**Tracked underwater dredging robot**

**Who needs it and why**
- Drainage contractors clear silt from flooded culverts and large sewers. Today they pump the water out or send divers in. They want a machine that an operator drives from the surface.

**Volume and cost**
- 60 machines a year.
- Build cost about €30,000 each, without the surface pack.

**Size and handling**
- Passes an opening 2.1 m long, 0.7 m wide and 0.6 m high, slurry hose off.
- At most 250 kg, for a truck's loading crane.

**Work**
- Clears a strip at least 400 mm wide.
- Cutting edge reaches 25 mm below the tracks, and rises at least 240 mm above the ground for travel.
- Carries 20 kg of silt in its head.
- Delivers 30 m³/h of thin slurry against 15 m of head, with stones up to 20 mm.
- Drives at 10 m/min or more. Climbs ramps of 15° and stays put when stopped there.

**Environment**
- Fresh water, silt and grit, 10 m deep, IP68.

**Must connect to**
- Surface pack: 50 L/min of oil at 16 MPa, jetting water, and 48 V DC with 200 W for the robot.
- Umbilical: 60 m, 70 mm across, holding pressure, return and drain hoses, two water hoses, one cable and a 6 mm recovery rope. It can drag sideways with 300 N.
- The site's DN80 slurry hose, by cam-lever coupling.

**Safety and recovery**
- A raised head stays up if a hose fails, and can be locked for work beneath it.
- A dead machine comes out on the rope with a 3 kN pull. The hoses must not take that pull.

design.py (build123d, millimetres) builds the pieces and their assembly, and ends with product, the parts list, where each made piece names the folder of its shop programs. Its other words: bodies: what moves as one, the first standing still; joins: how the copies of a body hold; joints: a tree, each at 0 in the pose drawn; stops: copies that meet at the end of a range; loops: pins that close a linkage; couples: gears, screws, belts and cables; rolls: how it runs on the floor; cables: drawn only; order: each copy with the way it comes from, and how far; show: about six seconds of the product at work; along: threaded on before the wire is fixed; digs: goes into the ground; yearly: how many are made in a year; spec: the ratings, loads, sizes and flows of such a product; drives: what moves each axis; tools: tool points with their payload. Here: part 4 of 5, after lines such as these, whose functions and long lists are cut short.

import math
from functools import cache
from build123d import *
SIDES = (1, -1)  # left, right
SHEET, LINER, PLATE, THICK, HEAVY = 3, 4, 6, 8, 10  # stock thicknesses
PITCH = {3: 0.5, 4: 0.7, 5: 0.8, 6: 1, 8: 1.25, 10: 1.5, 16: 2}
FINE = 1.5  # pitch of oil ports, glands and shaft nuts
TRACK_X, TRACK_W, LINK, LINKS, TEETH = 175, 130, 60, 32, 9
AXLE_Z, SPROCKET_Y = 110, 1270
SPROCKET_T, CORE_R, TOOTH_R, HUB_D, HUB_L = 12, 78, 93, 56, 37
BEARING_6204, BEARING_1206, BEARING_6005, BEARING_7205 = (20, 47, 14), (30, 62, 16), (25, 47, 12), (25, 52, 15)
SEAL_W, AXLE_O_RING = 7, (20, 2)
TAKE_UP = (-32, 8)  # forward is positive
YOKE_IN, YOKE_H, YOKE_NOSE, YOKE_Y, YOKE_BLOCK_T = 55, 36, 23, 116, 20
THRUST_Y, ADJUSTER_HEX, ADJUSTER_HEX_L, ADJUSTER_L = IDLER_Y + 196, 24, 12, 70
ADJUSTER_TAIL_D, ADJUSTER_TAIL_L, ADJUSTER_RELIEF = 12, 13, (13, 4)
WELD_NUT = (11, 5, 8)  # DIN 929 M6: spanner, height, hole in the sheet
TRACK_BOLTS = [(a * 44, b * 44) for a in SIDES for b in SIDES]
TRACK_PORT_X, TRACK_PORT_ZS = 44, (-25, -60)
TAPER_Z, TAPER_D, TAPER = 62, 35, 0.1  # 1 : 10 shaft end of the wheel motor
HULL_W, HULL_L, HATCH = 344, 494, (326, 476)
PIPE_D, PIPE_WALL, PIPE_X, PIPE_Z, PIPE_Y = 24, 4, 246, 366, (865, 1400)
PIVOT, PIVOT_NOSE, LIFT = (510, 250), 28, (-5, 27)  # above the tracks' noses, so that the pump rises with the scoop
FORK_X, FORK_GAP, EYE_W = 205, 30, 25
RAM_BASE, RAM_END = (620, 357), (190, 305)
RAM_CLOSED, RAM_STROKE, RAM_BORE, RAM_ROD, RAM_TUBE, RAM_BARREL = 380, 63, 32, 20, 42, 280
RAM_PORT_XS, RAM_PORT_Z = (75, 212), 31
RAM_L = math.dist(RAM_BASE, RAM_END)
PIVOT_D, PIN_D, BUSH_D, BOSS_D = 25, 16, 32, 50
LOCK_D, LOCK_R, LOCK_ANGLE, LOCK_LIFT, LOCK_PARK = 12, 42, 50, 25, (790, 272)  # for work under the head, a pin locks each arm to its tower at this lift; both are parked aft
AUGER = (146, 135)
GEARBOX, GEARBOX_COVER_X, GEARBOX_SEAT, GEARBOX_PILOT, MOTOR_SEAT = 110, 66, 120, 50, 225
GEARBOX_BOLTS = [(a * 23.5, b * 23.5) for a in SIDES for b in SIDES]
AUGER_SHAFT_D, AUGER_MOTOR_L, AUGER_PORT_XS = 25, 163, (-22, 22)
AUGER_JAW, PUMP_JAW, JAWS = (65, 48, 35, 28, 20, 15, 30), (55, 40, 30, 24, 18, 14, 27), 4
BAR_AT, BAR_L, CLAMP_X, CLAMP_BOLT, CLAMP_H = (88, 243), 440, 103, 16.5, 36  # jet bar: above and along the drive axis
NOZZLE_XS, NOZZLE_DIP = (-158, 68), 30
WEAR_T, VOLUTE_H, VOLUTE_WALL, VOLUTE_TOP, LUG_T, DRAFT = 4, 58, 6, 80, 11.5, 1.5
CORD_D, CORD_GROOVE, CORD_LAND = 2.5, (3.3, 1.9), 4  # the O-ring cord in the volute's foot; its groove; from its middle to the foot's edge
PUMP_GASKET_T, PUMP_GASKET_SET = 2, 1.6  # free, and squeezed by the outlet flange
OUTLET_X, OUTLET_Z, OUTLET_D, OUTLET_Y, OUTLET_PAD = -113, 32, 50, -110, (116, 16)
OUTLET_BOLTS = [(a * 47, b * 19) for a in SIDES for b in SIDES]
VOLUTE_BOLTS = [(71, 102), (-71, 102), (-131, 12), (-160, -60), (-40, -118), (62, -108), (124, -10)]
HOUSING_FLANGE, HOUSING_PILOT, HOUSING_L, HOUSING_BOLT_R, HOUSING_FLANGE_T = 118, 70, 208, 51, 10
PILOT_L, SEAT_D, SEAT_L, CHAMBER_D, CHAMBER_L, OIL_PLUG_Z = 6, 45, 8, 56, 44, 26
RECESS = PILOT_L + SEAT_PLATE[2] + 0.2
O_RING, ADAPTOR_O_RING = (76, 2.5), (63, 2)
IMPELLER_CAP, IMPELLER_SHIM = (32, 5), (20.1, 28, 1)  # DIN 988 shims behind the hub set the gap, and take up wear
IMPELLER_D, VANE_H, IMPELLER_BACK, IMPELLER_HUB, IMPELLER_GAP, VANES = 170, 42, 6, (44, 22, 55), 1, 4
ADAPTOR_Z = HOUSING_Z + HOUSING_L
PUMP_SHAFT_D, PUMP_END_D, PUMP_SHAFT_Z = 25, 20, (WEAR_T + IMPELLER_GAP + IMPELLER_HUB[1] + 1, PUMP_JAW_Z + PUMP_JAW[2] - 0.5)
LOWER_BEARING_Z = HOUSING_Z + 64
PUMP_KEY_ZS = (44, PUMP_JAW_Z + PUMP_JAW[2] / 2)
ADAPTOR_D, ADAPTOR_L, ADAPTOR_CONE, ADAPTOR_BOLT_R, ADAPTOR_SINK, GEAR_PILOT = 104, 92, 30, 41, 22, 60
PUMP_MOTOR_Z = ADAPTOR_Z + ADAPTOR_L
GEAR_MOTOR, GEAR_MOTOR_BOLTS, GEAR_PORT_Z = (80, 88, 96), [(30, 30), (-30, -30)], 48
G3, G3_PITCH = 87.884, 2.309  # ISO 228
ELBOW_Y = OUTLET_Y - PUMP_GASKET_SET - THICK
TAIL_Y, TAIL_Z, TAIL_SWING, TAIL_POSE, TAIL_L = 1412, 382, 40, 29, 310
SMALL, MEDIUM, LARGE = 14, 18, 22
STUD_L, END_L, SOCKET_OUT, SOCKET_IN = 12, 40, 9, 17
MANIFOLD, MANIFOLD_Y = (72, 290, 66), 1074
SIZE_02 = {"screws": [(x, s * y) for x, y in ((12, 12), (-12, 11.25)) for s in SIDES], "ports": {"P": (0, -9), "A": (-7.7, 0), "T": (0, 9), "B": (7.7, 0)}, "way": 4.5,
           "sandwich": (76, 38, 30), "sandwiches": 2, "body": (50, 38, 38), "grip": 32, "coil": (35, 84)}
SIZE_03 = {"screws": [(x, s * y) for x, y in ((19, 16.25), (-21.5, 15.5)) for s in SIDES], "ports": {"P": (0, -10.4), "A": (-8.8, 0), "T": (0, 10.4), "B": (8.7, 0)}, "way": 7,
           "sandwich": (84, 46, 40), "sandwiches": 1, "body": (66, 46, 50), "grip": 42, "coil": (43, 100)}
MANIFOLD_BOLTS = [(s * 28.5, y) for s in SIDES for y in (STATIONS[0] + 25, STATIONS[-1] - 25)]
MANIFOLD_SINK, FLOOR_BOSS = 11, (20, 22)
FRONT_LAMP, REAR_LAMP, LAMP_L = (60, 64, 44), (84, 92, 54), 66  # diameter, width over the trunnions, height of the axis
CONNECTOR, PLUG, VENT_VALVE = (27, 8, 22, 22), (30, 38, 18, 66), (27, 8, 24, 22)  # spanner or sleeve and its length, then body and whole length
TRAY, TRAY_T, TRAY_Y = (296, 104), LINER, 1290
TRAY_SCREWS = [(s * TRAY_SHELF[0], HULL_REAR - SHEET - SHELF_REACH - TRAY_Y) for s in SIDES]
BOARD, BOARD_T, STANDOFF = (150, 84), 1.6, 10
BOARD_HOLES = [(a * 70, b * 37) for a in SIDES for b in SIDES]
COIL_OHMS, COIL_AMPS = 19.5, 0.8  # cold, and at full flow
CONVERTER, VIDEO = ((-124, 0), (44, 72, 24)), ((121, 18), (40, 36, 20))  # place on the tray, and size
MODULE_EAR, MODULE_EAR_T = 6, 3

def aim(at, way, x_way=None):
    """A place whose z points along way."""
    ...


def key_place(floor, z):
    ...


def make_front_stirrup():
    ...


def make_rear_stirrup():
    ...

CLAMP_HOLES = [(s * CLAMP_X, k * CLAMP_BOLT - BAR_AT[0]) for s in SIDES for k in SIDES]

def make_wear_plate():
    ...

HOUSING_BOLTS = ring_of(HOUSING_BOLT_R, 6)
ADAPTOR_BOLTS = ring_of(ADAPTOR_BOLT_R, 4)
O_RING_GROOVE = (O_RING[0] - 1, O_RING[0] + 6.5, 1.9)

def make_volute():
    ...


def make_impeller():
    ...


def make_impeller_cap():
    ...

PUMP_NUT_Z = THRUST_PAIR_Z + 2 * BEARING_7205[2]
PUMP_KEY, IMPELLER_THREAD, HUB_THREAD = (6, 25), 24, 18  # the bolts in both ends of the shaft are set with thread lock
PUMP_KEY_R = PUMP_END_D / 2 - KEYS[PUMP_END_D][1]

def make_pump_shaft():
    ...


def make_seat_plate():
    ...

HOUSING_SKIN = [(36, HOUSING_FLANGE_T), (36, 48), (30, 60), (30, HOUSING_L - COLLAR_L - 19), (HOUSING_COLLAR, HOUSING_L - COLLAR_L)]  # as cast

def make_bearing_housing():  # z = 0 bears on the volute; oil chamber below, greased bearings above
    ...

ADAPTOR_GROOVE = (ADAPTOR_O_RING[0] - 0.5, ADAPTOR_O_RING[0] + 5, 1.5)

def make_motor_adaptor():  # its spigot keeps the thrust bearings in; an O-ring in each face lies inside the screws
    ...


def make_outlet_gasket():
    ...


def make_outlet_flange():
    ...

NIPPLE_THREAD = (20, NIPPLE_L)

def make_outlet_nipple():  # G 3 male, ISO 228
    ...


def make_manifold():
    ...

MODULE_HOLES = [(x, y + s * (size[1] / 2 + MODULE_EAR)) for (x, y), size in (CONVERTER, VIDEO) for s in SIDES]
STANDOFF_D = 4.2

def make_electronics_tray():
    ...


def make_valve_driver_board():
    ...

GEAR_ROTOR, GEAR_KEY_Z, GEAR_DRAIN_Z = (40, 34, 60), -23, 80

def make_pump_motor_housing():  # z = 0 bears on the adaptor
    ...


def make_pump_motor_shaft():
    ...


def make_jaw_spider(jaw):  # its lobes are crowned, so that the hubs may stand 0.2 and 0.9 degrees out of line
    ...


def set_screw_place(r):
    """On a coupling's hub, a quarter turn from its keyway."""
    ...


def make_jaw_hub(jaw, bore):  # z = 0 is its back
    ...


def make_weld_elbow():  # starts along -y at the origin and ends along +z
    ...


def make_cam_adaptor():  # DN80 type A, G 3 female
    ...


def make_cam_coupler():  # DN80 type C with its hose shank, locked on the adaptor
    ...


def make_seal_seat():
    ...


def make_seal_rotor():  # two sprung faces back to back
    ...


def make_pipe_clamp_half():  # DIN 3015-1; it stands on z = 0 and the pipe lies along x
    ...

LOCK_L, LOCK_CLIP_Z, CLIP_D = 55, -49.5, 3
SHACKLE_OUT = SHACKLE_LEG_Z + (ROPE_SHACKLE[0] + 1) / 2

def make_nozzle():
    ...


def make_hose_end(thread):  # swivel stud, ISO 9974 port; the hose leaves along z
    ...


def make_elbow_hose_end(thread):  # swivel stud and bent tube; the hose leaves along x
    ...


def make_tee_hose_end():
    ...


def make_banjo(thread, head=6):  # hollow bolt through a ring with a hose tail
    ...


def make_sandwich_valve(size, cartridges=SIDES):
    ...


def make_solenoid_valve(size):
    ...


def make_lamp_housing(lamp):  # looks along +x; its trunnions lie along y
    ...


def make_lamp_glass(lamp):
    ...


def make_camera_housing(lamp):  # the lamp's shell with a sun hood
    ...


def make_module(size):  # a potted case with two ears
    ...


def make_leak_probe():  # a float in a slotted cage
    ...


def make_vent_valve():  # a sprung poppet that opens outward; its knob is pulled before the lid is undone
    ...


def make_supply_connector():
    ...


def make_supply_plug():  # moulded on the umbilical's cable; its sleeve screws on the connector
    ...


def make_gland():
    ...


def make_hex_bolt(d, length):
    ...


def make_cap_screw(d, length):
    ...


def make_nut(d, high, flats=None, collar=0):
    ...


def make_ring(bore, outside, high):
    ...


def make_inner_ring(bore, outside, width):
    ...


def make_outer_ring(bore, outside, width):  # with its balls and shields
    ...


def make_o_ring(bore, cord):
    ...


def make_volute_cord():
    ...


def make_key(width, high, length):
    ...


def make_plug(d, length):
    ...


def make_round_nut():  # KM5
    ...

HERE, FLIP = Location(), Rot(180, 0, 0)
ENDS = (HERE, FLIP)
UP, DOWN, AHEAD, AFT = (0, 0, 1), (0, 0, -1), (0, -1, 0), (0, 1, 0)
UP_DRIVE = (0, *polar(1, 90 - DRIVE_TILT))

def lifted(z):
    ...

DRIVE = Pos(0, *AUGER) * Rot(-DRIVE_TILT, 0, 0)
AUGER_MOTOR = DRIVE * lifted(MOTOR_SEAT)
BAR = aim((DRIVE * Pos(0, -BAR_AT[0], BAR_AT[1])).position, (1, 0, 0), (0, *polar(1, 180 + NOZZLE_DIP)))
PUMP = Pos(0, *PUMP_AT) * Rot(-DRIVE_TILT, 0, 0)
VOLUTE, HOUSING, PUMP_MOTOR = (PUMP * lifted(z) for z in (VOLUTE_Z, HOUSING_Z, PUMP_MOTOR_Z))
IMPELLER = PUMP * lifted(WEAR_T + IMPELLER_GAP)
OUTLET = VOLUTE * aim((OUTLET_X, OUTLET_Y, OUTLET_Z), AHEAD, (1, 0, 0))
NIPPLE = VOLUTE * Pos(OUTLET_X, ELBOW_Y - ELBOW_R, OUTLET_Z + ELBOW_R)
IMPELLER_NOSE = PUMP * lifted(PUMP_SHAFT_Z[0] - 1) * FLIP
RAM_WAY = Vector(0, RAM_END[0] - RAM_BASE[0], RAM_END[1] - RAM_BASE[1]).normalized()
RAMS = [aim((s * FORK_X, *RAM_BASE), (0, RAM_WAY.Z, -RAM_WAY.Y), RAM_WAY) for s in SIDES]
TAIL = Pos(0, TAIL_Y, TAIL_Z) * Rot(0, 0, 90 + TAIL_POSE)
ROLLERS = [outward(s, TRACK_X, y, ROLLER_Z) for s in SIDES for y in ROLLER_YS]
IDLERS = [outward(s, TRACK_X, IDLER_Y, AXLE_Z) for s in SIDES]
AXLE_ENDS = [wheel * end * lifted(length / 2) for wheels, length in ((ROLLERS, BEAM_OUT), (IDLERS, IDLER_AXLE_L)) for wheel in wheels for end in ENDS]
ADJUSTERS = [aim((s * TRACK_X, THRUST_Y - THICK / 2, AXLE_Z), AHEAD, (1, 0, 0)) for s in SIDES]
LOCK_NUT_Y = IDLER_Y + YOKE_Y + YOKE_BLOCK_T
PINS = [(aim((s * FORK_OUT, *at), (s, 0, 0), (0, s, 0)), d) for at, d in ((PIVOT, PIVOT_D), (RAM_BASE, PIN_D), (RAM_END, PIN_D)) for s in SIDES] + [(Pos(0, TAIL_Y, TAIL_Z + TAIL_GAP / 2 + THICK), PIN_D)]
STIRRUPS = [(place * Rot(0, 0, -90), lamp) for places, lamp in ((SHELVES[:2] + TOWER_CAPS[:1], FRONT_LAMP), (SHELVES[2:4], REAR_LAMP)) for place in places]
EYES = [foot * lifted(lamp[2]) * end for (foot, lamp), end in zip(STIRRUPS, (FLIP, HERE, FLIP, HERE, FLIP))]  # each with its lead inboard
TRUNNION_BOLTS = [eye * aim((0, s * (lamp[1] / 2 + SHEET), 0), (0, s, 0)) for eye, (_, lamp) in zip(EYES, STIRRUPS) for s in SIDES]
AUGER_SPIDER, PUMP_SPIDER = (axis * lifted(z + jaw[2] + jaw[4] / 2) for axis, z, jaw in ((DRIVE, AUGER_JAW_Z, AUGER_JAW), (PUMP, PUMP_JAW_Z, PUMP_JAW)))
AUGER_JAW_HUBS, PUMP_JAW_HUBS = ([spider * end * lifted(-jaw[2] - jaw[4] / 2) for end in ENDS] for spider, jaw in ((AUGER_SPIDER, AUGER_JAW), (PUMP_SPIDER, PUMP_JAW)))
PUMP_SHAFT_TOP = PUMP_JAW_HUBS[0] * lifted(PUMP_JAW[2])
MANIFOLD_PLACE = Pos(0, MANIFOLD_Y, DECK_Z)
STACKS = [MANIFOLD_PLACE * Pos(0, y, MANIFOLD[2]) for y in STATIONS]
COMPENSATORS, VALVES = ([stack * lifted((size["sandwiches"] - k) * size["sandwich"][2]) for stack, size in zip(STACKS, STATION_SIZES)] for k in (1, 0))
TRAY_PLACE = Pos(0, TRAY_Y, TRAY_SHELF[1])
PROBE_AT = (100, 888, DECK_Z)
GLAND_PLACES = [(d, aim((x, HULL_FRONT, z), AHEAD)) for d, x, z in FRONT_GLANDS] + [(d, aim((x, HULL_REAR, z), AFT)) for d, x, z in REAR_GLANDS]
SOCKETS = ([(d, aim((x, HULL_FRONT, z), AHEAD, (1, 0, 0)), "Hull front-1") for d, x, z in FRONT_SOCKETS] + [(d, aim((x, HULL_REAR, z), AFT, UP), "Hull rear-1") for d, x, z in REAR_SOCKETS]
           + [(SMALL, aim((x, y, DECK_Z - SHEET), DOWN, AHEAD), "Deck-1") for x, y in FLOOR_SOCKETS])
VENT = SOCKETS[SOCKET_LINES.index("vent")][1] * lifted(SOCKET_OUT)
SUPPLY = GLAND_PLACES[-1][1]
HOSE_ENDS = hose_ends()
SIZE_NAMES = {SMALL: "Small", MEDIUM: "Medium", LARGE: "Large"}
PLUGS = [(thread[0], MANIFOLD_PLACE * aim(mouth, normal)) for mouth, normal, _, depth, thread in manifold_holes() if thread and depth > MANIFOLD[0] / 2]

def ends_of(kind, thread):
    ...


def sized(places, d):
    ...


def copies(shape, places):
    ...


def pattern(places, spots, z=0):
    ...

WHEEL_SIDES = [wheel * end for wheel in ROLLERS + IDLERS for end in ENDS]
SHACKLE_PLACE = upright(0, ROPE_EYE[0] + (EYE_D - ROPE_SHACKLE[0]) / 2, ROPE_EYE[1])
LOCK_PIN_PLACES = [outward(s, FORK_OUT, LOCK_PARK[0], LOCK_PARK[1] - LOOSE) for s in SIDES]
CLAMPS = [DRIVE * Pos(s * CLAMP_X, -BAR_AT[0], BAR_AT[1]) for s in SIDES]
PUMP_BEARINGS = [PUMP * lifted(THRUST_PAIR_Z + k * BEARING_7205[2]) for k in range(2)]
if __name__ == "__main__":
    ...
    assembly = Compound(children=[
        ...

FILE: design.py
        *copies(make_nozzle(), [BAR * aim((PIPE_D / 2, 0, x), (1, 0, 0)) for x in NOZZLE_XS]),  # Jet nozzle
        *copies(make_pipe_clamp_half(), [clamp * end * lifted(-CLAMP_H / 2) for clamp in CLAMPS for end in ENDS]),  # Pipe clamp half
        *copies(make_cap_screw(6, 45), pattern([DRIVE], CLAMP_HOLES, MOTOR_SEAT + CLAMP_H)),  # Pipe clamp screw

        PUMP * make_wear_plate(),  # Wear plate-1
        VOLUTE * lifted(CORD_GROOVE[1] / 2) * make_volute_cord(),  # Volute O-ring-1
        VOLUTE * make_volute(),  # Volute-1
        *copies(make_hex_bolt(8, 25), pattern([VOLUTE], VOLUTE_BOLTS, LUG_T)),  # Volute bolt
        IMPELLER * make_impeller(),  # Impeller-1
        IMPELLER * lifted(IMPELLER_HUB[2]) * make_ring(*IMPELLER_SHIM),  # Impeller shim-1
        IMPELLER_NOSE * make_impeller_cap(),  # Impeller cap-1
        IMPELLER_NOSE * lifted(IMPELLER_CAP[1]) * make_hex_bolt(8, 25),  # Thread-locked impeller bolt-1
        PUMP * make_pump_shaft(),  # Pump shaft-1
        *copies(make_key(6, 6, PUMP_KEY[1]), [PUMP * key_place(PUMP_KEY_R, z) for z in (*PUMP_KEY_ZS, PUMP_MOTOR_Z + GEAR_KEY_Z)]),  # Pump key
        HOUSING * make_bearing_housing(),  # Bearing housing-1
        HOUSING * lifted(-O_RING_GROOVE[2] / 2) * make_o_ring(*O_RING),  # Housing O-ring-1
        *copies(make_cap_screw(6, 20), pattern([HOUSING], HOUSING_BOLTS, HOUSING_FLANGE_T)),  # Housing screw
        *copies(make_seal_seat(), [HOUSING * lifted(z - RECESS) for z in (-SEAT_L, CHAMBER_L)]),  # Mechanical seal seat
        HOUSING * lifted(-RECESS) * make_seat_plate(),  # Seat plate-1
        HOUSING * lifted(-RECESS) * make_seal_rotor(),  # Mechanical seal rotor-1
        PUMP * lifted(LOWER_BEARING_Z) * make_outer_ring(*BEARING_6005),  # Guide bearing outer ring-1
        PUMP * lifted(LOWER_BEARING_Z) * make_inner_ring(*BEARING_6005),  # Guide bearing inner ring-1
        *copies(make_outer_ring(*BEARING_7205), PUMP_BEARINGS),  # Thrust bearing outer ring
        *copies(make_inner_ring(*BEARING_7205), PUMP_BEARINGS),  # Thrust bearing inner ring
        PUMP * lifted(PUMP_NUT_Z) * make_round_nut(),  # Bearing nut-1
        PUMP * lifted(ADAPTOR_Z) * make_motor_adaptor(),  # Motor adaptor-1
        *copies(make_o_ring(*ADAPTOR_O_RING), [PUMP * lifted(z) for z in (ADAPTOR_Z + ADAPTOR_GROOVE[2] / 2, PUMP_MOTOR_Z - ADAPTOR_GROOVE[2] / 2)]),  # Adaptor O-ring
        *copies(make_cap_screw(6, 80), pattern([PUMP_MOTOR], ADAPTOR_BOLTS, -ADAPTOR_SINK)),  # Adaptor screw
        *copies(make_jaw_hub(PUMP_JAW, PUMP_END_D), PUMP_JAW_HUBS),  # Pump coupling hub
        PUMP_SPIDER * make_jaw_spider(PUMP_JAW),  # Pump coupling spider-1

        PUMP_SHAFT_TOP * make_ring(8.4, 24, 2),  # Shaft end washer-1
        PUMP_SHAFT_TOP * lifted(2) * make_hex_bolt(8, 16),  # Shaft end bolt-1
        PUMP_MOTOR * make_pump_motor_housing(),  # Pump motor-1
        PUMP_MOTOR * make_pump_motor_shaft(),  # Pump motor shaft-1
        *copies(make_cap_screw(10, 110), pattern([PUMP_MOTOR], GEAR_MOTOR_BOLTS, GEAR_MOTOR[2])),  # Pump motor screw
        OUTLET * lifted((PUMP_GASKET_SET - PUMP_GASKET_T) / 2) * make_outlet_gasket(),  # Outlet gasket-1
        OUTLET * lifted(PUMP_GASKET_SET) * make_outlet_flange(),  # Outlet flange-1
        *copies(make_hex_bolt(8, 20), pattern([OUTLET], OUTLET_BOLTS, PUMP_GASKET_SET + THICK)),  # Outlet bolt
        VOLUTE * Pos(OUTLET_X, ELBOW_Y, OUTLET_Z) * make_weld_elbow(),  # Weld elbow-1
        NIPPLE * make_outlet_nipple(),  # Outlet nipple-1
        NIPPLE * lifted(NIPPLE_THREAD[0]) * make_cam_adaptor(),  # Cam adaptor-1
        NIPPLE * lifted(NIPPLE_THREAD[0]) * make_cam_coupler(),  # Cam coupler-1

        MANIFOLD_PLACE * make_manifold(),  # Manifold-1
        *copies(make_cap_screw(6, 70), pattern([MANIFOLD_PLACE], MANIFOLD_BOLTS, MANIFOLD[2] - MANIFOLD_SINK)),  # Manifold screw
        *copies(make_plug(10, 8), [*sized(PLUGS, 10), HOUSING * aim((0, -HOUSING_SKIN[0][0], OIL_PLUG_Z), AHEAD)]),  # Small plug
        *copies(make_plug(SMALL, 10), sized(PLUGS, SMALL)),  # Gallery plug
        *copies(make_sandwich_valve(SIZE_02), STACKS[:3]),  # Lock valve
        STACKS[3] * make_sandwich_valve(SIZE_02),  # Relief valve-1
        *copies(make_sandwich_valve(SIZE_02, SIDES[:1]), COMPENSATORS[:4]),  # Pressure compensator
        COMPENSATORS[4] * make_sandwich_valve(SIZE_03, SIDES[:1]),  # Pump pressure compensator-1
        *copies(make_solenoid_valve(SIZE_02), VALVES[:2]),  # Track solenoid valve
        VALVES[2] * make_solenoid_valve(SIZE_02),  # Lift solenoid valve-1
        VALVES[3] * make_solenoid_valve(SIZE_02),  # Auger solenoid valve-1
        VALVES[4] * make_solenoid_valve(SIZE_03),  # Pump solenoid valve-1
        *copies(make_cap_screw(5, 100), pattern(VALVES[:4], SIZE_02["screws"], SIZE_02["grip"])),  # Valve screw
        *copies(make_cap_screw(5, 90), pattern(VALVES[4:], SIZE_03["screws"], SIZE_03["grip"])),  # Pump valve screw
        *copies(make_hose_end(SMALL), ends_of("hose end", SMALL).values()),  # Small hose end
        *copies(make_hose_end(MEDIUM), ends_of("hose end", MEDIUM).values()),  # Medium hose end
        *copies(make_hose_end(LARGE), ends_of("hose end", LARGE).values()),  # Large hose end
        *copies(make_banjo(SMALL), ends_of("banjo", SMALL).values()),  # Small banjo
        *copies(make_banjo(MEDIUM), ends_of("banjo", MEDIUM).values()),  # Medium banjo
        *copies(make_banjo(LARGE), ends_of("banjo", LARGE).values()),  # Large banjo
        *copies(make_elbow_hose_end(MEDIUM), ends_of("elbow", MEDIUM).values()),  # Medium elbow
        *copies(make_elbow_hose_end(LARGE), ends_of("elbow", LARGE).values()),  # Large elbow
        *copies(make_tee_hose_end(), ends_of("tee", SMALL).values()),  # Small tee
        *copies(make_banjo(SMALL, head=14), ends_of("burst valve", SMALL).values()),  # Small burst valve
        VENT * make_vent_valve(),  # Vent valve-1

        TRAY_PLACE * make_electronics_tray(),  # Electronics tray-1
        *copies(make_hex_bolt(8, 12), pattern([TRAY_PLACE], TRAY_SCREWS, TRAY_T)),  # Tray bolt
        *copies(make_ring(3, STANDOFF_D, STANDOFF), pattern([TRAY_PLACE], BOARD_HOLES)),  # Standoff
        TRAY_PLACE * lifted(STANDOFF) * make_valve_driver_board(),  # Valve driver board-1
        *copies(make_cap_screw(3, 8), pattern([TRAY_PLACE], BOARD_HOLES, STANDOFF + BOARD_T)),  # Board screw
        TRAY_PLACE * Pos(*CONVERTER[0], TRAY_T) * make_module(CONVERTER[1]),  # Converter-1
        TRAY_PLACE * Pos(*VIDEO[0], TRAY_T) * make_module(VIDEO[1]),  # Video transmitter-1
        *copies(make_cap_screw(4, 8), pattern([TRAY_PLACE], MODULE_HOLES, TRAY_T + MODULE_EAR_T)),  # Module screw
        Pos(PROBE_AT) * make_leak_probe(),  # Leak probe-1
        *copies(make_gland(), sized(GLAND_PLACES, 12)),  # Cable gland
        *copies(make_nut(12, 2.8, 15), [place * lifted(-SHEET) * FLIP for place in sized(GLAND_PLACES, 12)]),  # Gland nut
        SUPPLY * make_supply_connector(),  # Supply connector-1
        SUPPLY * lifted(-SHEET) * FLIP * make_nut(20, 3, 24),  # Supply connector nut-1
        SUPPLY * make_supply_plug(),  # Supply plug-1
        *copies(make_front_stirrup(), [foot for foot, _ in STIRRUPS[:3]]),  # Front stirrup
        *copies(make_rear_stirrup(), [foot for foot, _ in STIRRUPS[3:]]),  # Rear stirrup
        *copies(make_hex_bolt(8, 12), [foot * lifted(SHEET) for foot, _ in STIRRUPS]),  # Stirrup bolt
        *copies(make_lamp_housing(FRONT_LAMP), EYES[:2]),  # Front lamp
        *copies(make_lamp_glass(FRONT_LAMP), EYES[:2]),  # Front lamp glass
        EYES[2] * make_camera_housing(FRONT_LAMP),  # Front camera-1
        EYES[2] * make_lamp_glass(FRONT_LAMP),  # Front camera glass-1
        EYES[3] * make_camera_housing(REAR_LAMP),  # Rear camera-1
        EYES[3] * make_lamp_glass(REAR_LAMP),  # Rear camera glass-1
        EYES[4] * make_lamp_housing(REAR_LAMP),  # Rear lamp-1
        EYES[4] * make_lamp_glass(REAR_LAMP),  # Rear lamp glass-1
        *copies(make_hex_bolt(6, 10), TRUNNION_BOLTS),  # Trunnion bolt
    ])


# ---- The product

GREEN, STEEL, STAINLESS, ZINC = "#7cc814 paint", "mild steel S235", "stainless steel 304", "zinc steel"


def made(material, finish, *names):
    return {name: {"folder": name.lower().replace(" ", "_"), "material": material, "finish": finish} for name in names}


def unit(sold_as, material, finish, grams, *threads):
    return {"bought": sold_as, "material": material, "finish": finish, "grams": grams, **({"threads": list(threads)} if threads else {})}


def standard(size, *names, finish="stainless steel"):
    return {name: {"bought": size, "material": STAINLESS, "finish": finish} for name in names}


def thread(male, d, pitch, place, start, end):
    return {"male": male, "d": d, "pitch": pitch, "from": at(place * lifted(start)), "to": at(place * lifted(end))}


def at(place):
    return [round(v, 3) for v in place.position]


def way(place, local=UP):
    return [round(v, 5) for v in (place * Pos(local)).position - place.position]


def back(direction):
    return [-v for v in direction]


def some(name, *numbers):
    return [f"{name}-{k}" for k in numbers]


def first(name, count, start=0):
    return some(name, *range(start + 1, start + count + 1))


def of_side(k, **counts):
    """The copies on side k (0 left, 1 right) of pieces that have so many on each."""
    return [copy for name, count in counts.items() for copy in first(name.replace("_", " "), count, k * count)]


def put(names, direction=None, travel=None):
    return {"put": [names] if isinstance(names, str) else names, **({"from": list(direction), "travel": travel} if direction else {})}


def moved(name, *legs):
    """A way in of several straight legs, each a direction and a length, from the place outward."""
    return {"put": [name], "path": [[round(length * v, 3) for v in direction] for direction, length in legs]}


def group(name, *steps):
    return {"group": name, "steps": list(steps)}


def end_copy(name):
    kind, d, _, _ = HOSE_ENDS[name]
    return f"{SIZE_NAMES[d]} {kind}-{list(ends_of(kind, d)).index(name) + 1}"


def screwed_in(copy, place, out_by=None):
    """A fitting goes in along its axis; in a closed room it first comes through the opening at out_by."""
    if not out_by:
        return put(copy, way(place), STUD_L + 2)
    free, (y, direction) = place.position + Vector(way(place)) * 45, out_by
    inboard = max(abs(free.X) + 15 - HATCH[0] / 2, 0) * math.copysign(1, -free.X)
    return moved(copy, (way(place), 45), ((inboard, y - free.Y, 0), 1), (direction, 180))


def fit_ends(*words, out_by=None):
    return [screwed_in(end_copy(name), place, out_by) for name, (_, _, place, _) in HOSE_ENDS.items() if any(word in name for word in words)]


def socket_copies(wall):
    return [f"{SIZE_NAMES[d]} socket-{[e[0] for e in SOCKETS[:k + 1]].count(d)}" for k, (d, _, host) in enumerate(SOCKETS) if host == wall]


TRACK_MOTOR = "orbital hydraulic wheel motor 160 cm3, 16 MPa, 1:10 taper shaft, case check valves, high-pressure shaft seal"
AUGER_MOTOR_NAME = "orbital hydraulic motor 100 cm3, 16 MPa, SAE A flange, end ports, case check valves, high-pressure shaft seal"
PUMP_MOTOR_NAME = "hydraulic gear motor 12 cm3, 20 MPa, 3000 rpm"
GEARBOX_NAME = "sealed T bevel gearbox 1:1, 150 N m, aluminium case"
RAM_NAME = "hydraulic cylinder 32/20 x 63, lengthened to 380 closed, eye ends for 16 mm pins, 180 bar"
SEAL_NAME = "double mechanical seal 25 mm, silicon carbide, balanced for 3 bar from either side"
AUGER_JAW_NAME = "jaw coupling size 28, 160 N m, anodised hubs bored 25 with keyways, polyurethane spider"
PUMP_JAW_NAME = "jaw coupling size 24, 35 N m, anodised hubs bored 20 with keyways, polyurethane spider"
SHACKLE_NAME = "stainless D shackle 10 mm with screw pin, working load 8 kN"
OPTICS = {  # sold as, size, grams, finish of the glass, copies
    "Front lamp": ("underwater LED lamp 24 V 10 W, IP68", FRONT_LAMP, 280, "clear", 2), "Front camera": ("underwater camera 24 V 3 W, IP68", FRONT_LAMP, 300, "black plastic", 1),
    "Rear camera": ("underwater wide-angle camera 24 V 4 W, IP68", REAR_LAMP, 520, "black plastic", 1), "Rear lamp": ("underwater LED flood lamp 24 V 15 W, IP68", REAR_LAMP, 500, "clear", 1),
}

# Every screw without a lock nut, and the sprocket nut, goes in with thread locker, which also seals bare threads; the taper plugs and the cam adaptor with thread sealant
# Wheel hubs, bearing caps and keys are packed with waterproof grease
PIECES = {
    **made(STEEL, GREEN, "Frame rail", "Cross tube", "Belly plate", "Thrust plate", "Window cover", "Lid flange",
           "Small socket", "Medium socket", "Large socket", "Floor boss", "Tower plate", "Outer tower plate", "Tower cap", "Lifting eye", "Pipe bracket", "Shelf", "Recovery eye", "Tail lug", "Tail stop",
           "Tail arm", "Hose saddle", "Yoke arm", "Yoke block", "Shroud", "Brow strip", "Cheek", "Lift arm", "Pivot boss", "Head lug", "Drive bracket", "Gearbox plate", "Motor plate", "Suction duct",
           "Pump gusset", "Pump mount", "Inlet strainer", "Keeper", "Bearing cap", "Outlet flange", "Outlet nipple"),
    **made("structural steel S355", GREEN, "Deck", "Track beam", "Hull side", "Hull front", "Hull rear", "Lid", "Auger hub"),
    **made("structural steel S355", "black paint", "Sprocket hub"),
    **made("wear steel 450 HB", "black paint", "Sprocket"),
    **made("wear steel 450 HB", GREEN, "Wear plate", "Auger paddle"),
    **made(STEEL, "black paint", "Front stirrup", "Rear stirrup"),
    **made("steel C45", "black paint", "Roller"),
    **made("cast iron", "black paint", "Idler"),
    **made("cast iron", GREEN, "Bearing housing"),
    **made("alloy steel 42CrMo4", GREEN, "Volute", "Impeller"),
    **made(STAINLESS, GREEN, "Water pipe", "Jet bar"),
    **made(STAINLESS, "stainless steel", "Roller axle", "Idler axle", "Middle spacer", "Adjuster", "Pivot pin", "Eye pin", "Pump shaft", "Impeller cap", "Seat plate"),
    **made("stainless steel 420", "stainless steel", "Roller spacer", "Idler spacer", "Stub shaft"),  # hardened and ground under the seals' lips
    **made("aluminium 6061-T6", GREEN, "Motor adaptor"),
    **made("aluminium 6061-T6", "aluminium", "Manifold"),
    **made("aluminium 5052-H32", "aluminium", "Electronics tray"),
    **made("rubber NBR", "black rubber", "Lid gasket", "Outlet gasket"),
    **made("FR4", "green plastic", "Valve driver board"),
    "Rubber track": unit(f"rubber track {TRACK_W} x {LINK} x {LINKS}, steel cords and cores", "rubber", "black rubber", 7500),
    "Track motor": unit(TRACK_MOTOR, "cast iron", "black paint", 5400, *[thread(False, SMALL, FINE, aim((TRACK_PORT_X, 0, z), (1, 0, 0)), 0, -STUD_L) for z in TRACK_PORT_ZS]),
    "Track motor shaft": unit(TRACK_MOTOR, "steel", "steel", 1500, thread(True, 20, FINE, lifted(TAPER_Z + HUB_L), 0, 25)),
    "Auger motor": unit(AUGER_MOTOR_NAME, "cast iron", GREEN, 5200, *[thread(False, SMALL, FINE, Pos(x, 0, AUGER_MOTOR_L), 0, -STUD_L - 2) for x in AUGER_PORT_XS]),
    "Auger motor shaft": unit(AUGER_MOTOR_NAME, "steel", "steel", 1000),
    "Pump motor": unit(PUMP_MOTOR_NAME, "aluminium", GREEN, 2600, *[thread(False, MEDIUM, FINE, aim((s * GEAR_MOTOR[0] / 2, 0, GEAR_PORT_Z), (s, 0, 0)), 0, -STUD_L - 2) for s in SIDES],
                       thread(False, SMALL, FINE, aim((0, -GEAR_MOTOR[1] / 2, GEAR_DRAIN_Z), AHEAD), 0, -STUD_L - 2)),
    "Pump motor shaft": unit(PUMP_MOTOR_NAME, "steel", "steel", 450),
    "Gearbox": unit(GEARBOX_NAME, "aluminium", GREEN, 2300, *[thread(False, 8, 1.25, Pos(x, y, GEARBOX_SEAT), 0, -13) for x, y in GEARBOX_BOLTS]),
    "Gearbox input shaft": unit(GEARBOX_NAME, "steel", "steel", 1100),
    "Gearbox output shaft": unit(GEARBOX_NAME, "steel", "steel", 1500),
    "Lift cylinder": unit(RAM_NAME, "steel", GREEN, 1600, *[thread(False, SMALL, FINE, Pos(x, 0, RAM_PORT_Z), 0, -STUD_L - 1) for x in RAM_PORT_XS]),
    "Lift cylinder rod": unit(RAM_NAME, "steel, hard chromed", GREEN, 720),
    "Mechanical seal seat": unit(SEAL_NAME, "ceramic", "dark grey plastic", 25),
    "Mechanical seal rotor": unit(SEAL_NAME, STAINLESS, "stainless steel", 120),
    "Auger coupling hub": unit(AUGER_JAW_NAME, "aluminium", "aluminium", 190, thread(False, 6, 1, set_screw_place(0), AUGER_SHAFT_D / 2, AUGER_JAW[1] / 2)),
    "Auger coupling spider": unit(AUGER_JAW_NAME, "TPU", "red plastic", 28),
    "Pump coupling hub": unit(PUMP_JAW_NAME, "aluminium", "aluminium", 115, thread(False, 6, 1, set_screw_place(0), PUMP_END_D / 2, PUMP_JAW[1] / 2)),
    "Pump coupling spider": unit(PUMP_JAW_NAME, "TPU", "orange plastic", 18),
    "Weld elbow": unit("butt-weld elbow 90 deg, 76.1 x 2.9, short radius", STEEL, GREEN, 530),
    "Cam adaptor": unit("cam-lever coupling DN80, adaptor A with coupler C", "aluminium", "aluminium", 480, thread(False, G3, G3_PITCH, HERE, 0, 22)),
    "Cam coupler": unit("cam-lever coupling DN80, adaptor A with coupler C", "aluminium", "aluminium", 950),
    "Pipe clamp half": unit("pipe clamp DIN 3015-1, 24 mm, half", "aluminium", GREEN, 48),
    "Hose clamp half": unit("twin hose clamp for 13 mm hoses, bolt M6, half", "aluminium", GREEN, 35),
    "Lock pin": unit(f"clevis pin ISO 2341 B {LOCK_D} x {LOCK_L}, stainless 1.4021, hardened and tempered", "stainless steel 420", "stainless steel", 58),
    "Lock pin clip": unit(f"spring cotter clip DIN 11024, {CLIP_D} mm, stainless", "stainless spring steel 301", "stainless steel", 7),
    "Rope shackle": unit(SHACKLE_NAME, STAINLESS, "stainless steel", 90, thread(False, 10, 1.5, lifted(-SHACKLE_OUT), 0, 11)),
    "Rope shackle pin": unit(SHACKLE_NAME, STAINLESS, "stainless steel", 35, thread(True, 10, 1.5, lifted(-SHACKLE_OUT), 0, 13)),
    "Jet nozzle": unit("water jet nozzle M10 x 1, 3 mm", STAINLESS, GREEN, 50, thread(True, 10, 1, HERE, 0, -5)),
    **{f"{name} solenoid valve": unit(f"proportional hydraulic solenoid valve 4/3, ISO 4401-{size}, {flow} L/min at 10 bar, A and B to tank at rest, 24 V coils of {COIL_OHMS} ohm for {COIL_AMPS} A, 250 bar, with leads",
                                      "cast iron", "dark grey paint", grams)
       for name, size, flow, grams in (("Track", "02", 4, 1100), ("Lift", "02", 1, 1100), ("Auger", "02", 16, 1100), ("Pump", "03", 30, 1500))},
    "Lock valve": unit("sandwich counterbalance valve in A and B, vented spring, pilot ratio 4.5, ISO 4401-02, 210 bar, set to 160", "aluminium", "aluminium", 380),
    "Relief valve": unit("sandwich cross-line relief valve, ISO 4401-02, 210 bar, set to 105", "aluminium", "aluminium", 380),
    **{name: unit(f"sandwich pressure compensator in P with shuttle, 10 bar across the spool, ISO 4401-{size}, 210 bar", "aluminium", "aluminium", grams)
       for name, size, grams in (("Pressure compensator", "02", 320), ("Pump pressure compensator", "03", 550))},
    "Vent valve": unit("housing relief valve M22 x 1.5 with sealing ring and pull knob, opens outward at 0.2 bar, IP68", STAINLESS, "stainless steel", 90, thread(True, LARGE, FINE, HERE, 0, -STUD_L)),
    **{f"{SIZE_NAMES[d]} {kind}": unit(f"crimped {sold_as} M{d} x 1.5, swivel stud with sealing ring, 250 bar", STAINLESS, "stainless steel", grams, thread(True, d, FINE, HERE, 0, -STUD_L))
       for kind, sold_as, d, grams in (("hose end", "hose end", SMALL, 50), ("hose end", "hose end", MEDIUM, 80), ("hose end", "hose end", LARGE, 120),
                                       ("banjo", "banjo hose end", SMALL, 85), ("banjo", "banjo hose end", MEDIUM, 140), ("banjo", "banjo hose end", LARGE, 210),
                                       ("elbow", "90 degree hose end", MEDIUM, 100), ("elbow", "90 degree hose end", LARGE, 150), ("tee", "T hose end", SMALL, 120),
                                       ("burst valve", "banjo hose end with a hose-burst valve in its bolt, shuts at 4 L/min,", SMALL, 115))},
    "Small plug": unit("screw plug DIN 906 M10 x 1", ZINC, ZINC, 4, thread(True, 10, 1, HERE, 0, -8)),
    "Gallery plug": unit("screw plug DIN 906 M14 x 1.5", ZINC, ZINC, 10, thread(True, SMALL, FINE, HERE, 0, -10)),
    **{name: unit(sold_as, "aluminium", "aluminium", grams, *[thread(False, 6, 1, aim((0, s * lamp[1] / 2, 0), (0, s, 0)), 0, -10) for s in SIDES]) for name, (sold_as, lamp, grams, _, _) in OPTICS.items()},
    **{f"{name} glass": unit(sold_as, "glass", finish, lamp[0] // 3) for name, (sold_as, lamp, _, finish, _) in OPTICS.items()},
    "Converter": unit("potted DC-DC converter 48 V to 24 V 8 A, fused", "aluminium", "aluminium", 200),
    "Video transmitter": unit("two-channel twisted-pair video transmitter 24 V 2 W", "aluminium", "black paint", 60),
    "Leak probe": unit("two-wire float switch for oil and water, reed contact, closes at 12 mm, self-adhesive", "PA6", "blue plastic", 12),
    "Cable gland": unit("long-thread cable gland M12 x 1.5 with O-ring, cable 3 to 6.5 mm, IP68", "brass", "nickel-plated", 15, thread(True, 12, FINE, HERE, 0, -8)),
    "Gland nut": unit("gland lock nut M12 x 1.5", "brass", "nickel-plated", 2, thread(False, 12, FINE, HERE, 0, 2.8)),
    "Supply connector": unit("underwater bulkhead connector, 8 pins, 10 A, M20 x 1.5 with O-ring and tails, IP68", "brass", "nickel-plated", 75,
                             thread(True, 20, FINE, HERE, 0, -8), thread(True, CONNECTOR[2], FINE, HERE, CONNECTOR[1] + 2, CONNECTOR[3])),
    "Supply connector nut": unit("lock nut M20 x 1.5", "brass", "nickel-plated", 4, thread(False, 20, FINE, HERE, 0, 3)),
    "Supply plug": unit("underwater cable plug, 8 sockets, 10 A, with locking sleeve, IP68", "acetal", "black plastic", 40, thread(False, CONNECTOR[2], FINE, HERE, CONNECTOR[1] + 2, CONNECTOR[3])),
    **{f"{name} bearing {ring} ring": unit(sold_as, "stainless steel 420" if "stainless" in sold_as else "steel", "steel", grams) for name, sold_as, masses in (
        ("Wheel", "stainless deep-groove ball bearing 6204-2RS, 20 x 47 x 14", (75, 33)), ("Guide", "BEARING 6005", (54, 26)), ("Auger", "stainless self-aligning ball bearing 1206, 30 x 62 x 16", (150, 70)),
        ("Thrust", "angular-contact ball bearing 7205, 25 x 52 x 15, matched", (88, 42))) for ring, grams in zip(("outer", "inner"), masses)},
    "Wheel seal": unit("rotary shaft seal 28 x 47 x 7, pressure type for 5 bar, stainless spring, nbr", "rubber", "black rubber", 16),
    "Auger seal": unit("rotary shaft seal 35 x 62 x 7, pressure type for 5 bar, stainless spring, nbr", "rubber", "black rubber", 27),
    "Pivot bush": unit("sintered bronze bush 25 x 32 x 25", "sintered bronze SINT-A50, oil-soaked", "bronze, brass-coloured", 52),
    "Pivot shim": unit("shim ring DIN 988 25 x 35 x 1, stainless", STAINLESS, "stainless steel", 3.7),
    "Impeller shim": unit("shim ring DIN 988 20 x 28 x 1, stainless", STAINLESS, "stainless steel", 2.4),
    "Grease nipple": unit("stainless grease nipple M6, DIN 71412 A", STAINLESS, "stainless steel", 3, thread(True, 6, 1, HERE, 0, -5.5)),
    "Bearing nut": unit("bearing lock nut KM5, M25 x 1.5, self-locking", "steel", "steel", 25, thread(False, PUMP_SHAFT_D, FINE, HERE, 0, 7)),
    "Drive key": unit("parallel key DIN6885 A 8 x 7 x 32, steel C45", "steel C45", "bright steel", 13),
    "Pump key": unit("parallel key DIN6885 A 6 x 6 x 25, stainless", STAINLESS, "stainless steel", 7),
    "Spring pin": unit("slotted spring pin ISO 8752 8 x 50, heavy duty, stainless", "stainless spring steel 301", "stainless steel", 11),
    "Auger circlip": unit("shaft circlip DIN 471 30 x 1.5, groove 28.6 x 1.6, stainless", "stainless spring steel 301", "stainless steel", 3),
    "Adjuster circlip": unit("shaft circlip DIN 471 12 x 1, groove 11.5 x 1.1, stainless", "stainless spring steel 301", "stainless steel", 0.5),
    "Shaft end washer": unit("large washer ISO7093 M8, 24 x 2, stainless", STAINLESS, "stainless steel", 6),
    "Volute O-ring": unit(f"O-ring cord {CORD_D} mm, spliced to a ring, nbr", "rubber NBR", "black rubber", 5),
    "Sprocket washer": unit("heavy washer DIN 6340 M20, 50 x 6, stainless", STAINLESS, "stainless steel", 77),
    "Axle washer": unit("large washer ISO7093 M10, 30 x 2.5, stainless", STAINLESS, "stainless steel", 12),
    **{name: {"bought": f"ORING {bore}x{cord}", "material": "rubber NBR"} for name, (bore, cord) in (("Housing O-ring", O_RING), ("Adaptor O-ring", ADAPTOR_O_RING), ("Axle O-ring", AXLE_O_RING))},
    "Weld nut": unit("hexagon weld nut DIN 929 M6", STEEL, GREEN, 3, thread(False, 6, 1, HERE, -0.75, WELD_NUT[1])),
    "Standoff": {"bought": "STANDOFF M3x10"},
    **standard("ISO4762 M8x16", "Lid screw", finish="#2c5410 paint"), **standard("ISO4762 M8x16", "Gearbox screw"),
    **standard("ISO4762 M6x14", "Bearing cap screw", finish=GREEN), **standard("ISO4762 M6x20", "Housing screw"), **standard("ISO4762 M6x45", "Pipe clamp screw", finish=GREEN),
    **standard("ISO4762 M6x80", "Adaptor screw"), **standard("ISO4762 M6x70", "Manifold screw"), **standard("ISO4762 M10x110", "Pump motor screw", finish=GREEN),
    "Valve screw": {"bought": "ISO4762 M5x100"}, "Pump valve screw": {"bought": "ISO4762 M5x90"}, **standard("ISO4026 M6x8", "Set screw"), **standard("ISO4762 M3x8", "Board screw"), **standard("ISO4762 M4x8", "Module screw"),
    **standard("ISO4017 M6x10", "Keeper bolt", finish=GREEN), **standard("ISO4017 M6x10", "Trunnion bolt"),
    **standard("ISO4017 M6x12", "Cover bolt", finish=GREEN), **standard("ISO4017 M6x14", "Strainer bolt", finish=GREEN), **standard("ISO4017 M6x35", "Hose clamp bolt", finish=GREEN), **standard("ISO4017 M8x16", "Shaft end bolt"),
    **standard("ISO4017 M8x12", "Tray bolt", "Stirrup bolt"), **standard("ISO4017 M8x20", "Saddle bolt", "Outlet bolt"), **standard("ISO4017 M8x25", "Volute bolt", "Thread-locked impeller bolt"),
    **standard("ISO4017 M10x20", "Axle bolt"), **standard("ISO4017 M10x35", "Track motor bolt"), **standard("ISO4017 M10x25", "Auger motor bolt", finish=GREEN),
    **standard("ISO7040 M8", "Saddle nut"), **standard("ISO7040 M10", "Track motor nut"), **standard("ISO4035 M16", "Adjuster lock nut"),
    **standard("ISO4032 M20x1.5", "Sprocket nut"),
}
PIECES["Lock pin clip"]["flexible"] = PIECES["Auger circlip"]["flexible"] = PIECES["Adjuster circlip"]["flexible"] = True
PIECES["Adjuster"]["threads"] = [thread(True, 16, 2, lifted(ADJUSTER_HEX_L), ADJUSTER_RELIEF[1], ADJUSTER_L)]
PIECES["Yoke block"]["threads"] = [thread(False, 16, 2, HERE, -YOKE_BLOCK_T / 2, YOKE_BLOCK_T / 2)]

SIDE_NAMES = ("left", "right")
WHEEL_NAMES = [f"{side} {place} roller" for side in SIDE_NAMES for place in ("front", "rear")] + [f"{side} idler" for side in SIDE_NAMES]
WHEEL_COPIES = first("Roller", 4) + first("Idler", 2)


def fitted_on(body):
    return [end_copy(name) for name, end in HOSE_ENDS.items() if end[3] == body]


BODIES = {
    "frame": ["Deck-1"],
    **{name: [wheel, *of_side(k, Wheel_bearing_outer_ring=2, Wheel_seal=2)] for k, (name, wheel) in enumerate(zip(WHEEL_NAMES, WHEEL_COPIES))},
    "head": ["Shroud-1", "Brow strip-1", "Drive bracket-1", "Gearbox plate-1", "Motor plate-1", "Suction duct-1", "Pump mount-1", "Inlet strainer-1", "Gearbox-1", "Auger motor-1", "Jet bar-1", "Wear plate-1", "Volute O-ring-1", "Volute-1", "Seat plate-1",
             "Bearing housing-1", "Housing O-ring-1", "Guide bearing outer ring-1", "Motor adaptor-1", "Pump motor-1", "Outlet gasket-1", "Outlet flange-1", "Weld elbow-1", "Outlet nipple-1",
             "Cam adaptor-1", "Cam coupler-1", "Small plug-6", *some("Eye pin", 3, 4), *some("Keeper", 5, 6), *first("Keeper bolt", 4, 8), *fitted_on("head"), *first("Strainer bolt", 2), *first("Weld nut", 2, 4),
             *of_side(0, Cheek=2, Lift_arm=2, Pivot_boss=2, Pivot_bush=2, Head_lug=4, Pump_gusset=2, Gearbox_screw=4, Auger_motor_bolt=2, Bearing_cap=2, Auger_bearing_outer_ring=2,
                      Auger_seal=4, Bearing_cap_screw=8, Jet_nozzle=2, Pipe_clamp_half=4, Pipe_clamp_screw=4, Volute_bolt=len(VOLUTE_BOLTS), Housing_screw=6, Mechanical_seal_seat=2,
                      Thrust_bearing_outer_ring=2, Adaptor_screw=4, Pump_motor_screw=2, Outlet_bolt=4), *first("Adaptor O-ring", 2)],
    "auger": ["Gearbox output shaft-1", *some("Drive key", 3, 4), *of_side(0, Auger_hub=2, Auger_paddle=4, Stub_shaft=2, Spring_pin=2, Auger_bearing_inner_ring=2, Auger_circlip=2)],
    "auger motor": ["Auger motor shaft-1", "Gearbox input shaft-1", "Auger coupling spider-1", *some("Drive key", 5, 6), *of_side(0, Auger_coupling_hub=2, Set_screw=2)],
    "impeller": ["Pump shaft-1", "Impeller-1", "Impeller shim-1", "Impeller cap-1", "Thread-locked impeller bolt-1", "Mechanical seal rotor-1", "Guide bearing inner ring-1", "Bearing nut-1", "Pump motor shaft-1",
                 "Pump coupling spider-1", "Shaft end washer-1", "Shaft end bolt-1", "Set screw-3", *of_side(0, Pump_coupling_hub=2, Pump_key=3, Thrust_bearing_inner_ring=2)],
    "tail": ["Tail arm-1", *of_side(0, Hose_saddle=2, Saddle_bolt=4, Saddle_nut=4)],
    "shackle": ["Rope shackle-1", "Rope shackle pin-1"],
    "left lock pin": ["Lock pin-1", "Lock pin clip-1"],
    "right lock pin": ["Lock pin-2", "Lock pin clip-2"],
}
X_AXIS = (1, 0, 0)
LOCK_NUT_RUN = THRUST_Y - THICK / 2 - ADJUSTER_HEX_L - LOCK_NUT_Y - 8


def hinge(name, on, where, axis=X_AXIS, **more):
    return {"name": name, "type": "hinge", "on": on, "moves": name, "at": list(where), "axis": list(axis), **more}


JOINTS = [
    {**hinge("head", "frame", (0, *PIVOT), (-1, 0, 0), range=list(LIFT)), "name": "lift"},
    hinge("auger", "head", (0, *AUGER)),
    hinge("auger motor", "head", at(AUGER_MOTOR), UP_DRIVE),
    hinge("impeller", "head", at(HOUSING), UP_DRIVE),
    hinge("tail", "frame", at(TAIL), UP, range=[-TAIL_SWING - TAIL_POSE, TAIL_SWING - TAIL_POSE], holds_by="load"),
    hinge("shackle", "frame", at(SHACKLE_PLACE), slack=True, holds_by="load"),
    *[hinge(f"{side} lock pin", "frame", at(place), slack=True) for side, place in zip(SIDE_NAMES, LOCK_PIN_PLACES)],
]
STOPS = [{"joint": "tail", "at": -s * TAIL_SWING - TAIL_POSE, "between": ["Tail arm-1", f"Tail stop-{k}"]} for k, s in enumerate(SIDES, 1)]
LOOPS = []
COUPLES = [{"follows": "auger motor", "drive": "auger", "ratio": 1, "between": ["Gearbox input shaft-1", "Gearbox output shaft-1"], "unit": True}]
DRIVES = [
    {"joint": "lift", "by": ["Lift cylinder-1", "Lift cylinder rod-1"], "rated": 830, "peak": 1330, "speed": 10, "brake": True},  # at 10 MPa two cylinders pull 4.9 kN each, 85 or more from the pivot
    {"joint": "auger", "by": ["Auger motor-1", "Auger motor shaft-1"], "rated": 130, "peak": 140, "speed": 720},  # the relief valve keeps a stall under the gearbox's 150 N m
    {"joint": "impeller", "by": ["Pump motor-1", "Pump motor shaft-1"], "rated": 21, "peak": 26, "speed": 12000},
]
for k, (s, side) in enumerate(zip(SIDES, SIDE_NAMES)):
    n, turns = k + 1, [-360 * v / PITCH[16] for v in TAKE_UP[::-1]]
    BODIES |= {
        f"{side} sprocket": of_side(k, Track_motor_shaft=1, Drive_key=1, Sprocket_hub=1, Sprocket=1, Sprocket_washer=1, Sprocket_nut=1),
        f"{side} take-up": of_side(k, Yoke_block=1, Yoke_arm=2, Idler_axle=1, Idler_spacer=2) + of_side(k + 4, Wheel_bearing_inner_ring=2, Middle_spacer=1, Axle_washer=2, Axle_bolt=2) + first("Axle O-ring", 2, 8 + 2 * k),
        f"{side} adjuster": of_side(k, Adjuster=1, Adjuster_circlip=1),
        f"{side} lock nut": [f"Adjuster lock nut-{n}"],
        f"{side} barrel": [f"Lift cylinder-{n}", *fitted_on(f"{side} barrel")],
        f"{side} rod": [f"Lift cylinder rod-{n}"],
    }
    JOINTS += [
        hinge(f"{side} sprocket", "frame", (s * TRACK_X, SPROCKET_Y, AXLE_Z)),
        {**hinge(f"{side} take-up", "frame", at(IDLERS[k]), AHEAD, range=list(TAKE_UP)), "type": "slide"},
        hinge(f"{side} idler", f"{side} take-up", at(IDLERS[k])),
        *[hinge(WHEEL_NAMES[2 * k + j], "frame", at(ROLLERS[2 * k + j])) for j in range(2)],
        hinge(f"{side} adjuster", "frame", at(ADJUSTERS[k]), AHEAD, range=turns, after={f"{side} lock nut": turns[1]}, holds_by=[f"Adjuster lock nut-{n}", f"Yoke block-{n}"]),
        {**hinge(f"{side} lock nut", f"{side} adjuster", (s * TRACK_X, LOCK_NUT_Y, AXLE_Z), AFT, range=[0, 360 * LOCK_NUT_RUN / PITCH[16]], pitch=PITCH[16]), "type": "screw"},
        hinge(f"{side} barrel", "frame", at(RAMS[k]), range=[-22, 5]),
        {**hinge(f"{side} rod", f"{side} barrel", (s * FORK_X, *RAM_END), RAM_WAY, range=[RAM_CLOSED - RAM_L, RAM_CLOSED + RAM_STROKE - RAM_L]), "type": "slide"},
    ]
    LOOPS.append({"between": [f"{side} rod", "head"], "at": [s * FORK_X, *RAM_END], "axis": list(X_AXIS)})
    STOPS += [{"joint": f"{side} take-up", "at": end, "between": [f"Idler axle-{n}", f"Track beam-{n}"]} for end in TAKE_UP]
    COUPLES += [{"follows": WHEEL_NAMES[j], "drive": f"{side} sprocket", "between": [WHEEL_COPIES[j], f"Sprocket-{n}"], "belt": f"Rubber track-{n}"} for j in (4 + k, 2 * k, 2 * k + 1)]
    COUPLES.append({"follows": f"{side} take-up", "drive": f"{side} adjuster", "ratio": -PITCH[16] / 360, "between": [f"Yoke block-{n}", f"Adjuster-{n}"]})
    DRIVES.append({"joint": f"{side} sprocket", "by": [f"Track motor-{n}", f"Track motor shaft-{n}"], "rated": 210, "peak": 330, "speed": 132})


def joined(how, *hosts):
    """Joins from pairs of a copy and the copies that are fixed to it."""
    return [[host, copy, how] for host, fixed in zip(hosts[::2], hosts[1::2]) for copy in fixed]


WALLS = ["Hull front-1", "Hull rear-1", "Hull side-1", "Hull side-2"]
# MAG fillet welds, with 309L wire on the water pipes; those of the hull run all round and are leak tested. The weld nuts are projection welded
JOINS = joined(
    "weld", "Deck-1", WALLS + socket_copies("Deck-1") + ["Recovery eye-1"] + of_side(0, Frame_rail=2, Floor_boss=4, Tower_plate=2, Outer_tower_plate=2, Lifting_eye=2, Pipe_bracket=2) + first("Weld nut", 2, 6),
    "Lid flange-1", WALLS, "Hull front-1", WALLS[2:] + socket_copies("Hull front-1") + of_side(0, Shelf=2, Tower_plate=2, Outer_tower_plate=2),
    "Hull rear-1", WALLS[2:] + socket_copies("Hull rear-1") + first("Shelf", 4, 2) + first("Tail lug", 2) + ["Recovery eye-1"],
    "Tail lug-1", first("Tail stop", 2) + ["Recovery eye-1"], "Tail lug-2", first("Tail stop", 2), "Tail arm-1", ["Hose saddle-1"],
    "Shroud-1", ["Brow strip-1", "Drive bracket-1", "Suction duct-1"] + of_side(0, Cheek=2, Lift_arm=2, Head_lug=4, Pump_gusset=2) + first("Weld nut", 2, 4),
    "Drive bracket-1", ["Gearbox plate-1", "Motor plate-1"], "Pump mount-1", ["Suction duct-1"] + first("Pump gusset", 2), "Weld elbow-1", ["Outlet flange-1", "Outlet nipple-1"])
for k, n in enumerate((1, 2)):
    JOINS += joined(
        "weld", f"Frame rail-{n}", first("Cross tube", 2) + ["Belly plate-1"], f"Track beam-{n}", first("Cross tube", 2) + of_side(k, Thrust_plate=1, Weld_nut=2),
        f"Lifting eye-{n}", of_side(k, Tower_plate=1, Outer_tower_plate=1) + ["Lid flange-1"], f"Tower cap-{n}", of_side(k, Tower_plate=1, Outer_tower_plate=1),
        f"Hull side-{n}", of_side(k, Lifting_eye=1, Pipe_bracket=1), f"Water pipe-{n}", of_side(k, Lifting_eye=1, Pipe_bracket=1),
        f"Yoke block-{n}", of_side(k, Yoke_arm=2), f"Sprocket hub-{n}", [f"Sprocket-{n}"], f"Lift arm-{n}", [f"Pivot boss-{n}"], f"Auger hub-{n}", of_side(k, Auger_paddle=2))
    JOINS += joined("press", f"Pivot boss-{n}", [f"Pivot bush-{n}"], f"Bearing cap-{n}", of_side(k, Auger_seal=2), f"Stub shaft-{n}", [f"Auger bearing inner ring-{n}"], f"Auger hub-{n}", [f"Spring pin-{n}"])
    JOINS += joined("clamp", "Jet bar-1", of_side(k, Pipe_clamp_half=2))
# Seats of bought bearings, bushes and seals have their nominal size, and the tool's offset sets the grip (shafts k5, wheel hubs N7)
for k, wheel in enumerate(WHEEL_COPIES):
    JOINS += joined("press", wheel, of_side(k, Wheel_bearing_outer_ring=2, Wheel_seal=2))
# The mechanical seal grips by its own rubber cups and bellows
JOINS += joined("press", "Pump shaft-1", ["Guide bearing inner ring-1", "Mechanical seal rotor-1"] + first("Thrust bearing inner ring", 2), "Volute-1", ["Mechanical seal seat-1"],
                "Bearing housing-1", ["Mechanical seal seat-2"], "Electronics tray-1", first("Standoff", 4))
JOINS += joined("glue", "Deck-1", ["Leak probe-1"]) + joined("clamp", "Lock pin-1", ["Lock pin clip-1"], "Lock pin-2", ["Lock pin clip-2"])

OUT = [(s, 0, 0) for s in SIDES]
DOWN_DRIVE = back(UP_DRIVE)


def both_sides(steps):
    return [step for k in range(2) for step in steps(k, k + 1, OUT[k], OUT[1 - k])]


def wheel_group(k, spacer, start, *last):
    steps = [put(WHEEL_COPIES[k])]
    for j in range(2):
        n, outside = 2 * k + j + 1, way(WHEEL_SIDES[2 * k + j])
        steps += [put(f"Middle spacer-{k + 1}", outside, 35)] * j + [put([f"Wheel bearing outer ring-{n}", f"Wheel bearing inner ring-{n}"], outside, 25), put(f"Wheel seal-{n}", outside, 10), put(f"{spacer}-{n - start}", outside, 10),
                                                                       put(f"Axle O-ring-{n}", outside, 5)]
    return group(WHEEL_NAMES[k], *steps, *last)

def fit_axle_bolts(k):
    return [put(f"{name}-{n + 1}", way(AXLE_ENDS[n]), travel) for n in (2 * k, 2 * k + 1) for name, travel in (("Axle washer", 5), ("Axle bolt", 22))]


def fit_pin(k, pin):
    place, d = PINS[k]
    return [put(pin, way(place), 55), put(f"Keeper-{k + 1}", way(place, AFT if d == PIVOT_D else AHEAD), 6), put(of_side(k, Keeper_bolt=2), way(place), 12)]


CHASSIS = [
    put("Deck-1"), put(first("Floor boss", 4) + first("Weld nut", 2, 6), DOWN, 10), put(socket_copies("Deck-1"), DOWN, 20), put(first("Frame rail", 2), DOWN, 20), put(first("Cross tube", 2), OUT[0], 300), put("Belly plate-1", DOWN, 10),
    *both_sides(lambda k, n, out, inside: [group(f"beam {n}", put(f"Track beam-{n}"), put(of_side(k, Weld_nut=2), inside, 3), put(f"Thrust plate-{n}", AFT, 310)), put(f"@beam {n}", out, 120)]),
    put(first("Tower plate", 2) + first("Outer tower plate", 2), UP, 140), put(first("Tower cap", 2), UP, 20),
    put(WALLS[:2], UP, 60), put(socket_copies("Hull front-1"), AHEAD, 20), put(socket_copies("Hull rear-1"), AFT, 20), put(first("Shelf", 2) + first("Shelf", 2, 4), AHEAD, 20),
    put(WALLS[2:], UP, 170), put(first("Shelf", 2, 2), AFT, 20), put("Recovery eye-1", AFT, 20), put("Tail lug-1", UP, 20), put(first("Tail stop", 2), UP, 20), put("Tail lug-2", UP, 20),
    put(first("Lifting eye", 2) + first("Pipe bracket", 2), UP, 20), put(first("Water pipe", 2), AFT, 480), put("Lid flange-1", UP, 40),
]
RUNNING_GEAR = both_sides(lambda k, n, out, inside: [
    wheel_group(4 + k, "Idler spacer", 8),
    group(f"yoke {n}", put(f"Yoke block-{n}"), put(f"Yoke arm-{2 * n - 1}", out, 10), put(f"Yoke arm-{2 * n}", inside, 10),
          group(f"screw {n}", put(f"Adjuster-{n}"), put(f"Adjuster lock nut-{n}", AHEAD, 40)), put(f"@screw {n}", AFT, 30), put(f"@{WHEEL_NAMES[4 + k]}", AHEAD, 110)),
    moved(f"@yoke {n}", (AHEAD, 16), (DOWN, 130)), put(f"Adjuster circlip-{n}", AFT, 8), put(f"Idler axle-{n}", out, 80), *fit_axle_bolts(4 + k),
    *[step for j in (2 * k, 2 * k + 1) for step in (wheel_group(j, "Roller spacer", 0, put(f"Roller axle-{j + 1}", out, 70)), put(f"@{WHEEL_NAMES[j]}", DOWN, 70), *fit_axle_bolts(j))],
    put(of_side(k, Track_motor=1, Track_motor_shaft=1), out, 100), put(of_side(k, Track_motor_bolt=4), out, 40),
    *[moved(nut, (inside, 20), (AFT if a < 0 else AHEAD, 60), (DOWN, 150)) for nut, (a, _) in zip(of_side(k, Track_motor_nut=4), TRACK_BOLTS)], put(f"Drive key-{n}", AHEAD, 10),
    group(f"sprocket {n}", put(f"Sprocket hub-{n}"), put(f"Sprocket-{n}", out, 30)), put(f"@sprocket {n}", out, 70), put(f"Sprocket washer-{n}", out, 30), put(f"Sprocket nut-{n}", out, 25),
    {"put": [f"Rubber track-{n}"], "in_place": "wound"},  # it is endless, and is lifted over sprocket and idler from the side with the take-up run back
    put(f"Window cover-{n}", out, 10), put(of_side(k, Cover_bolt=2), out, 14)])
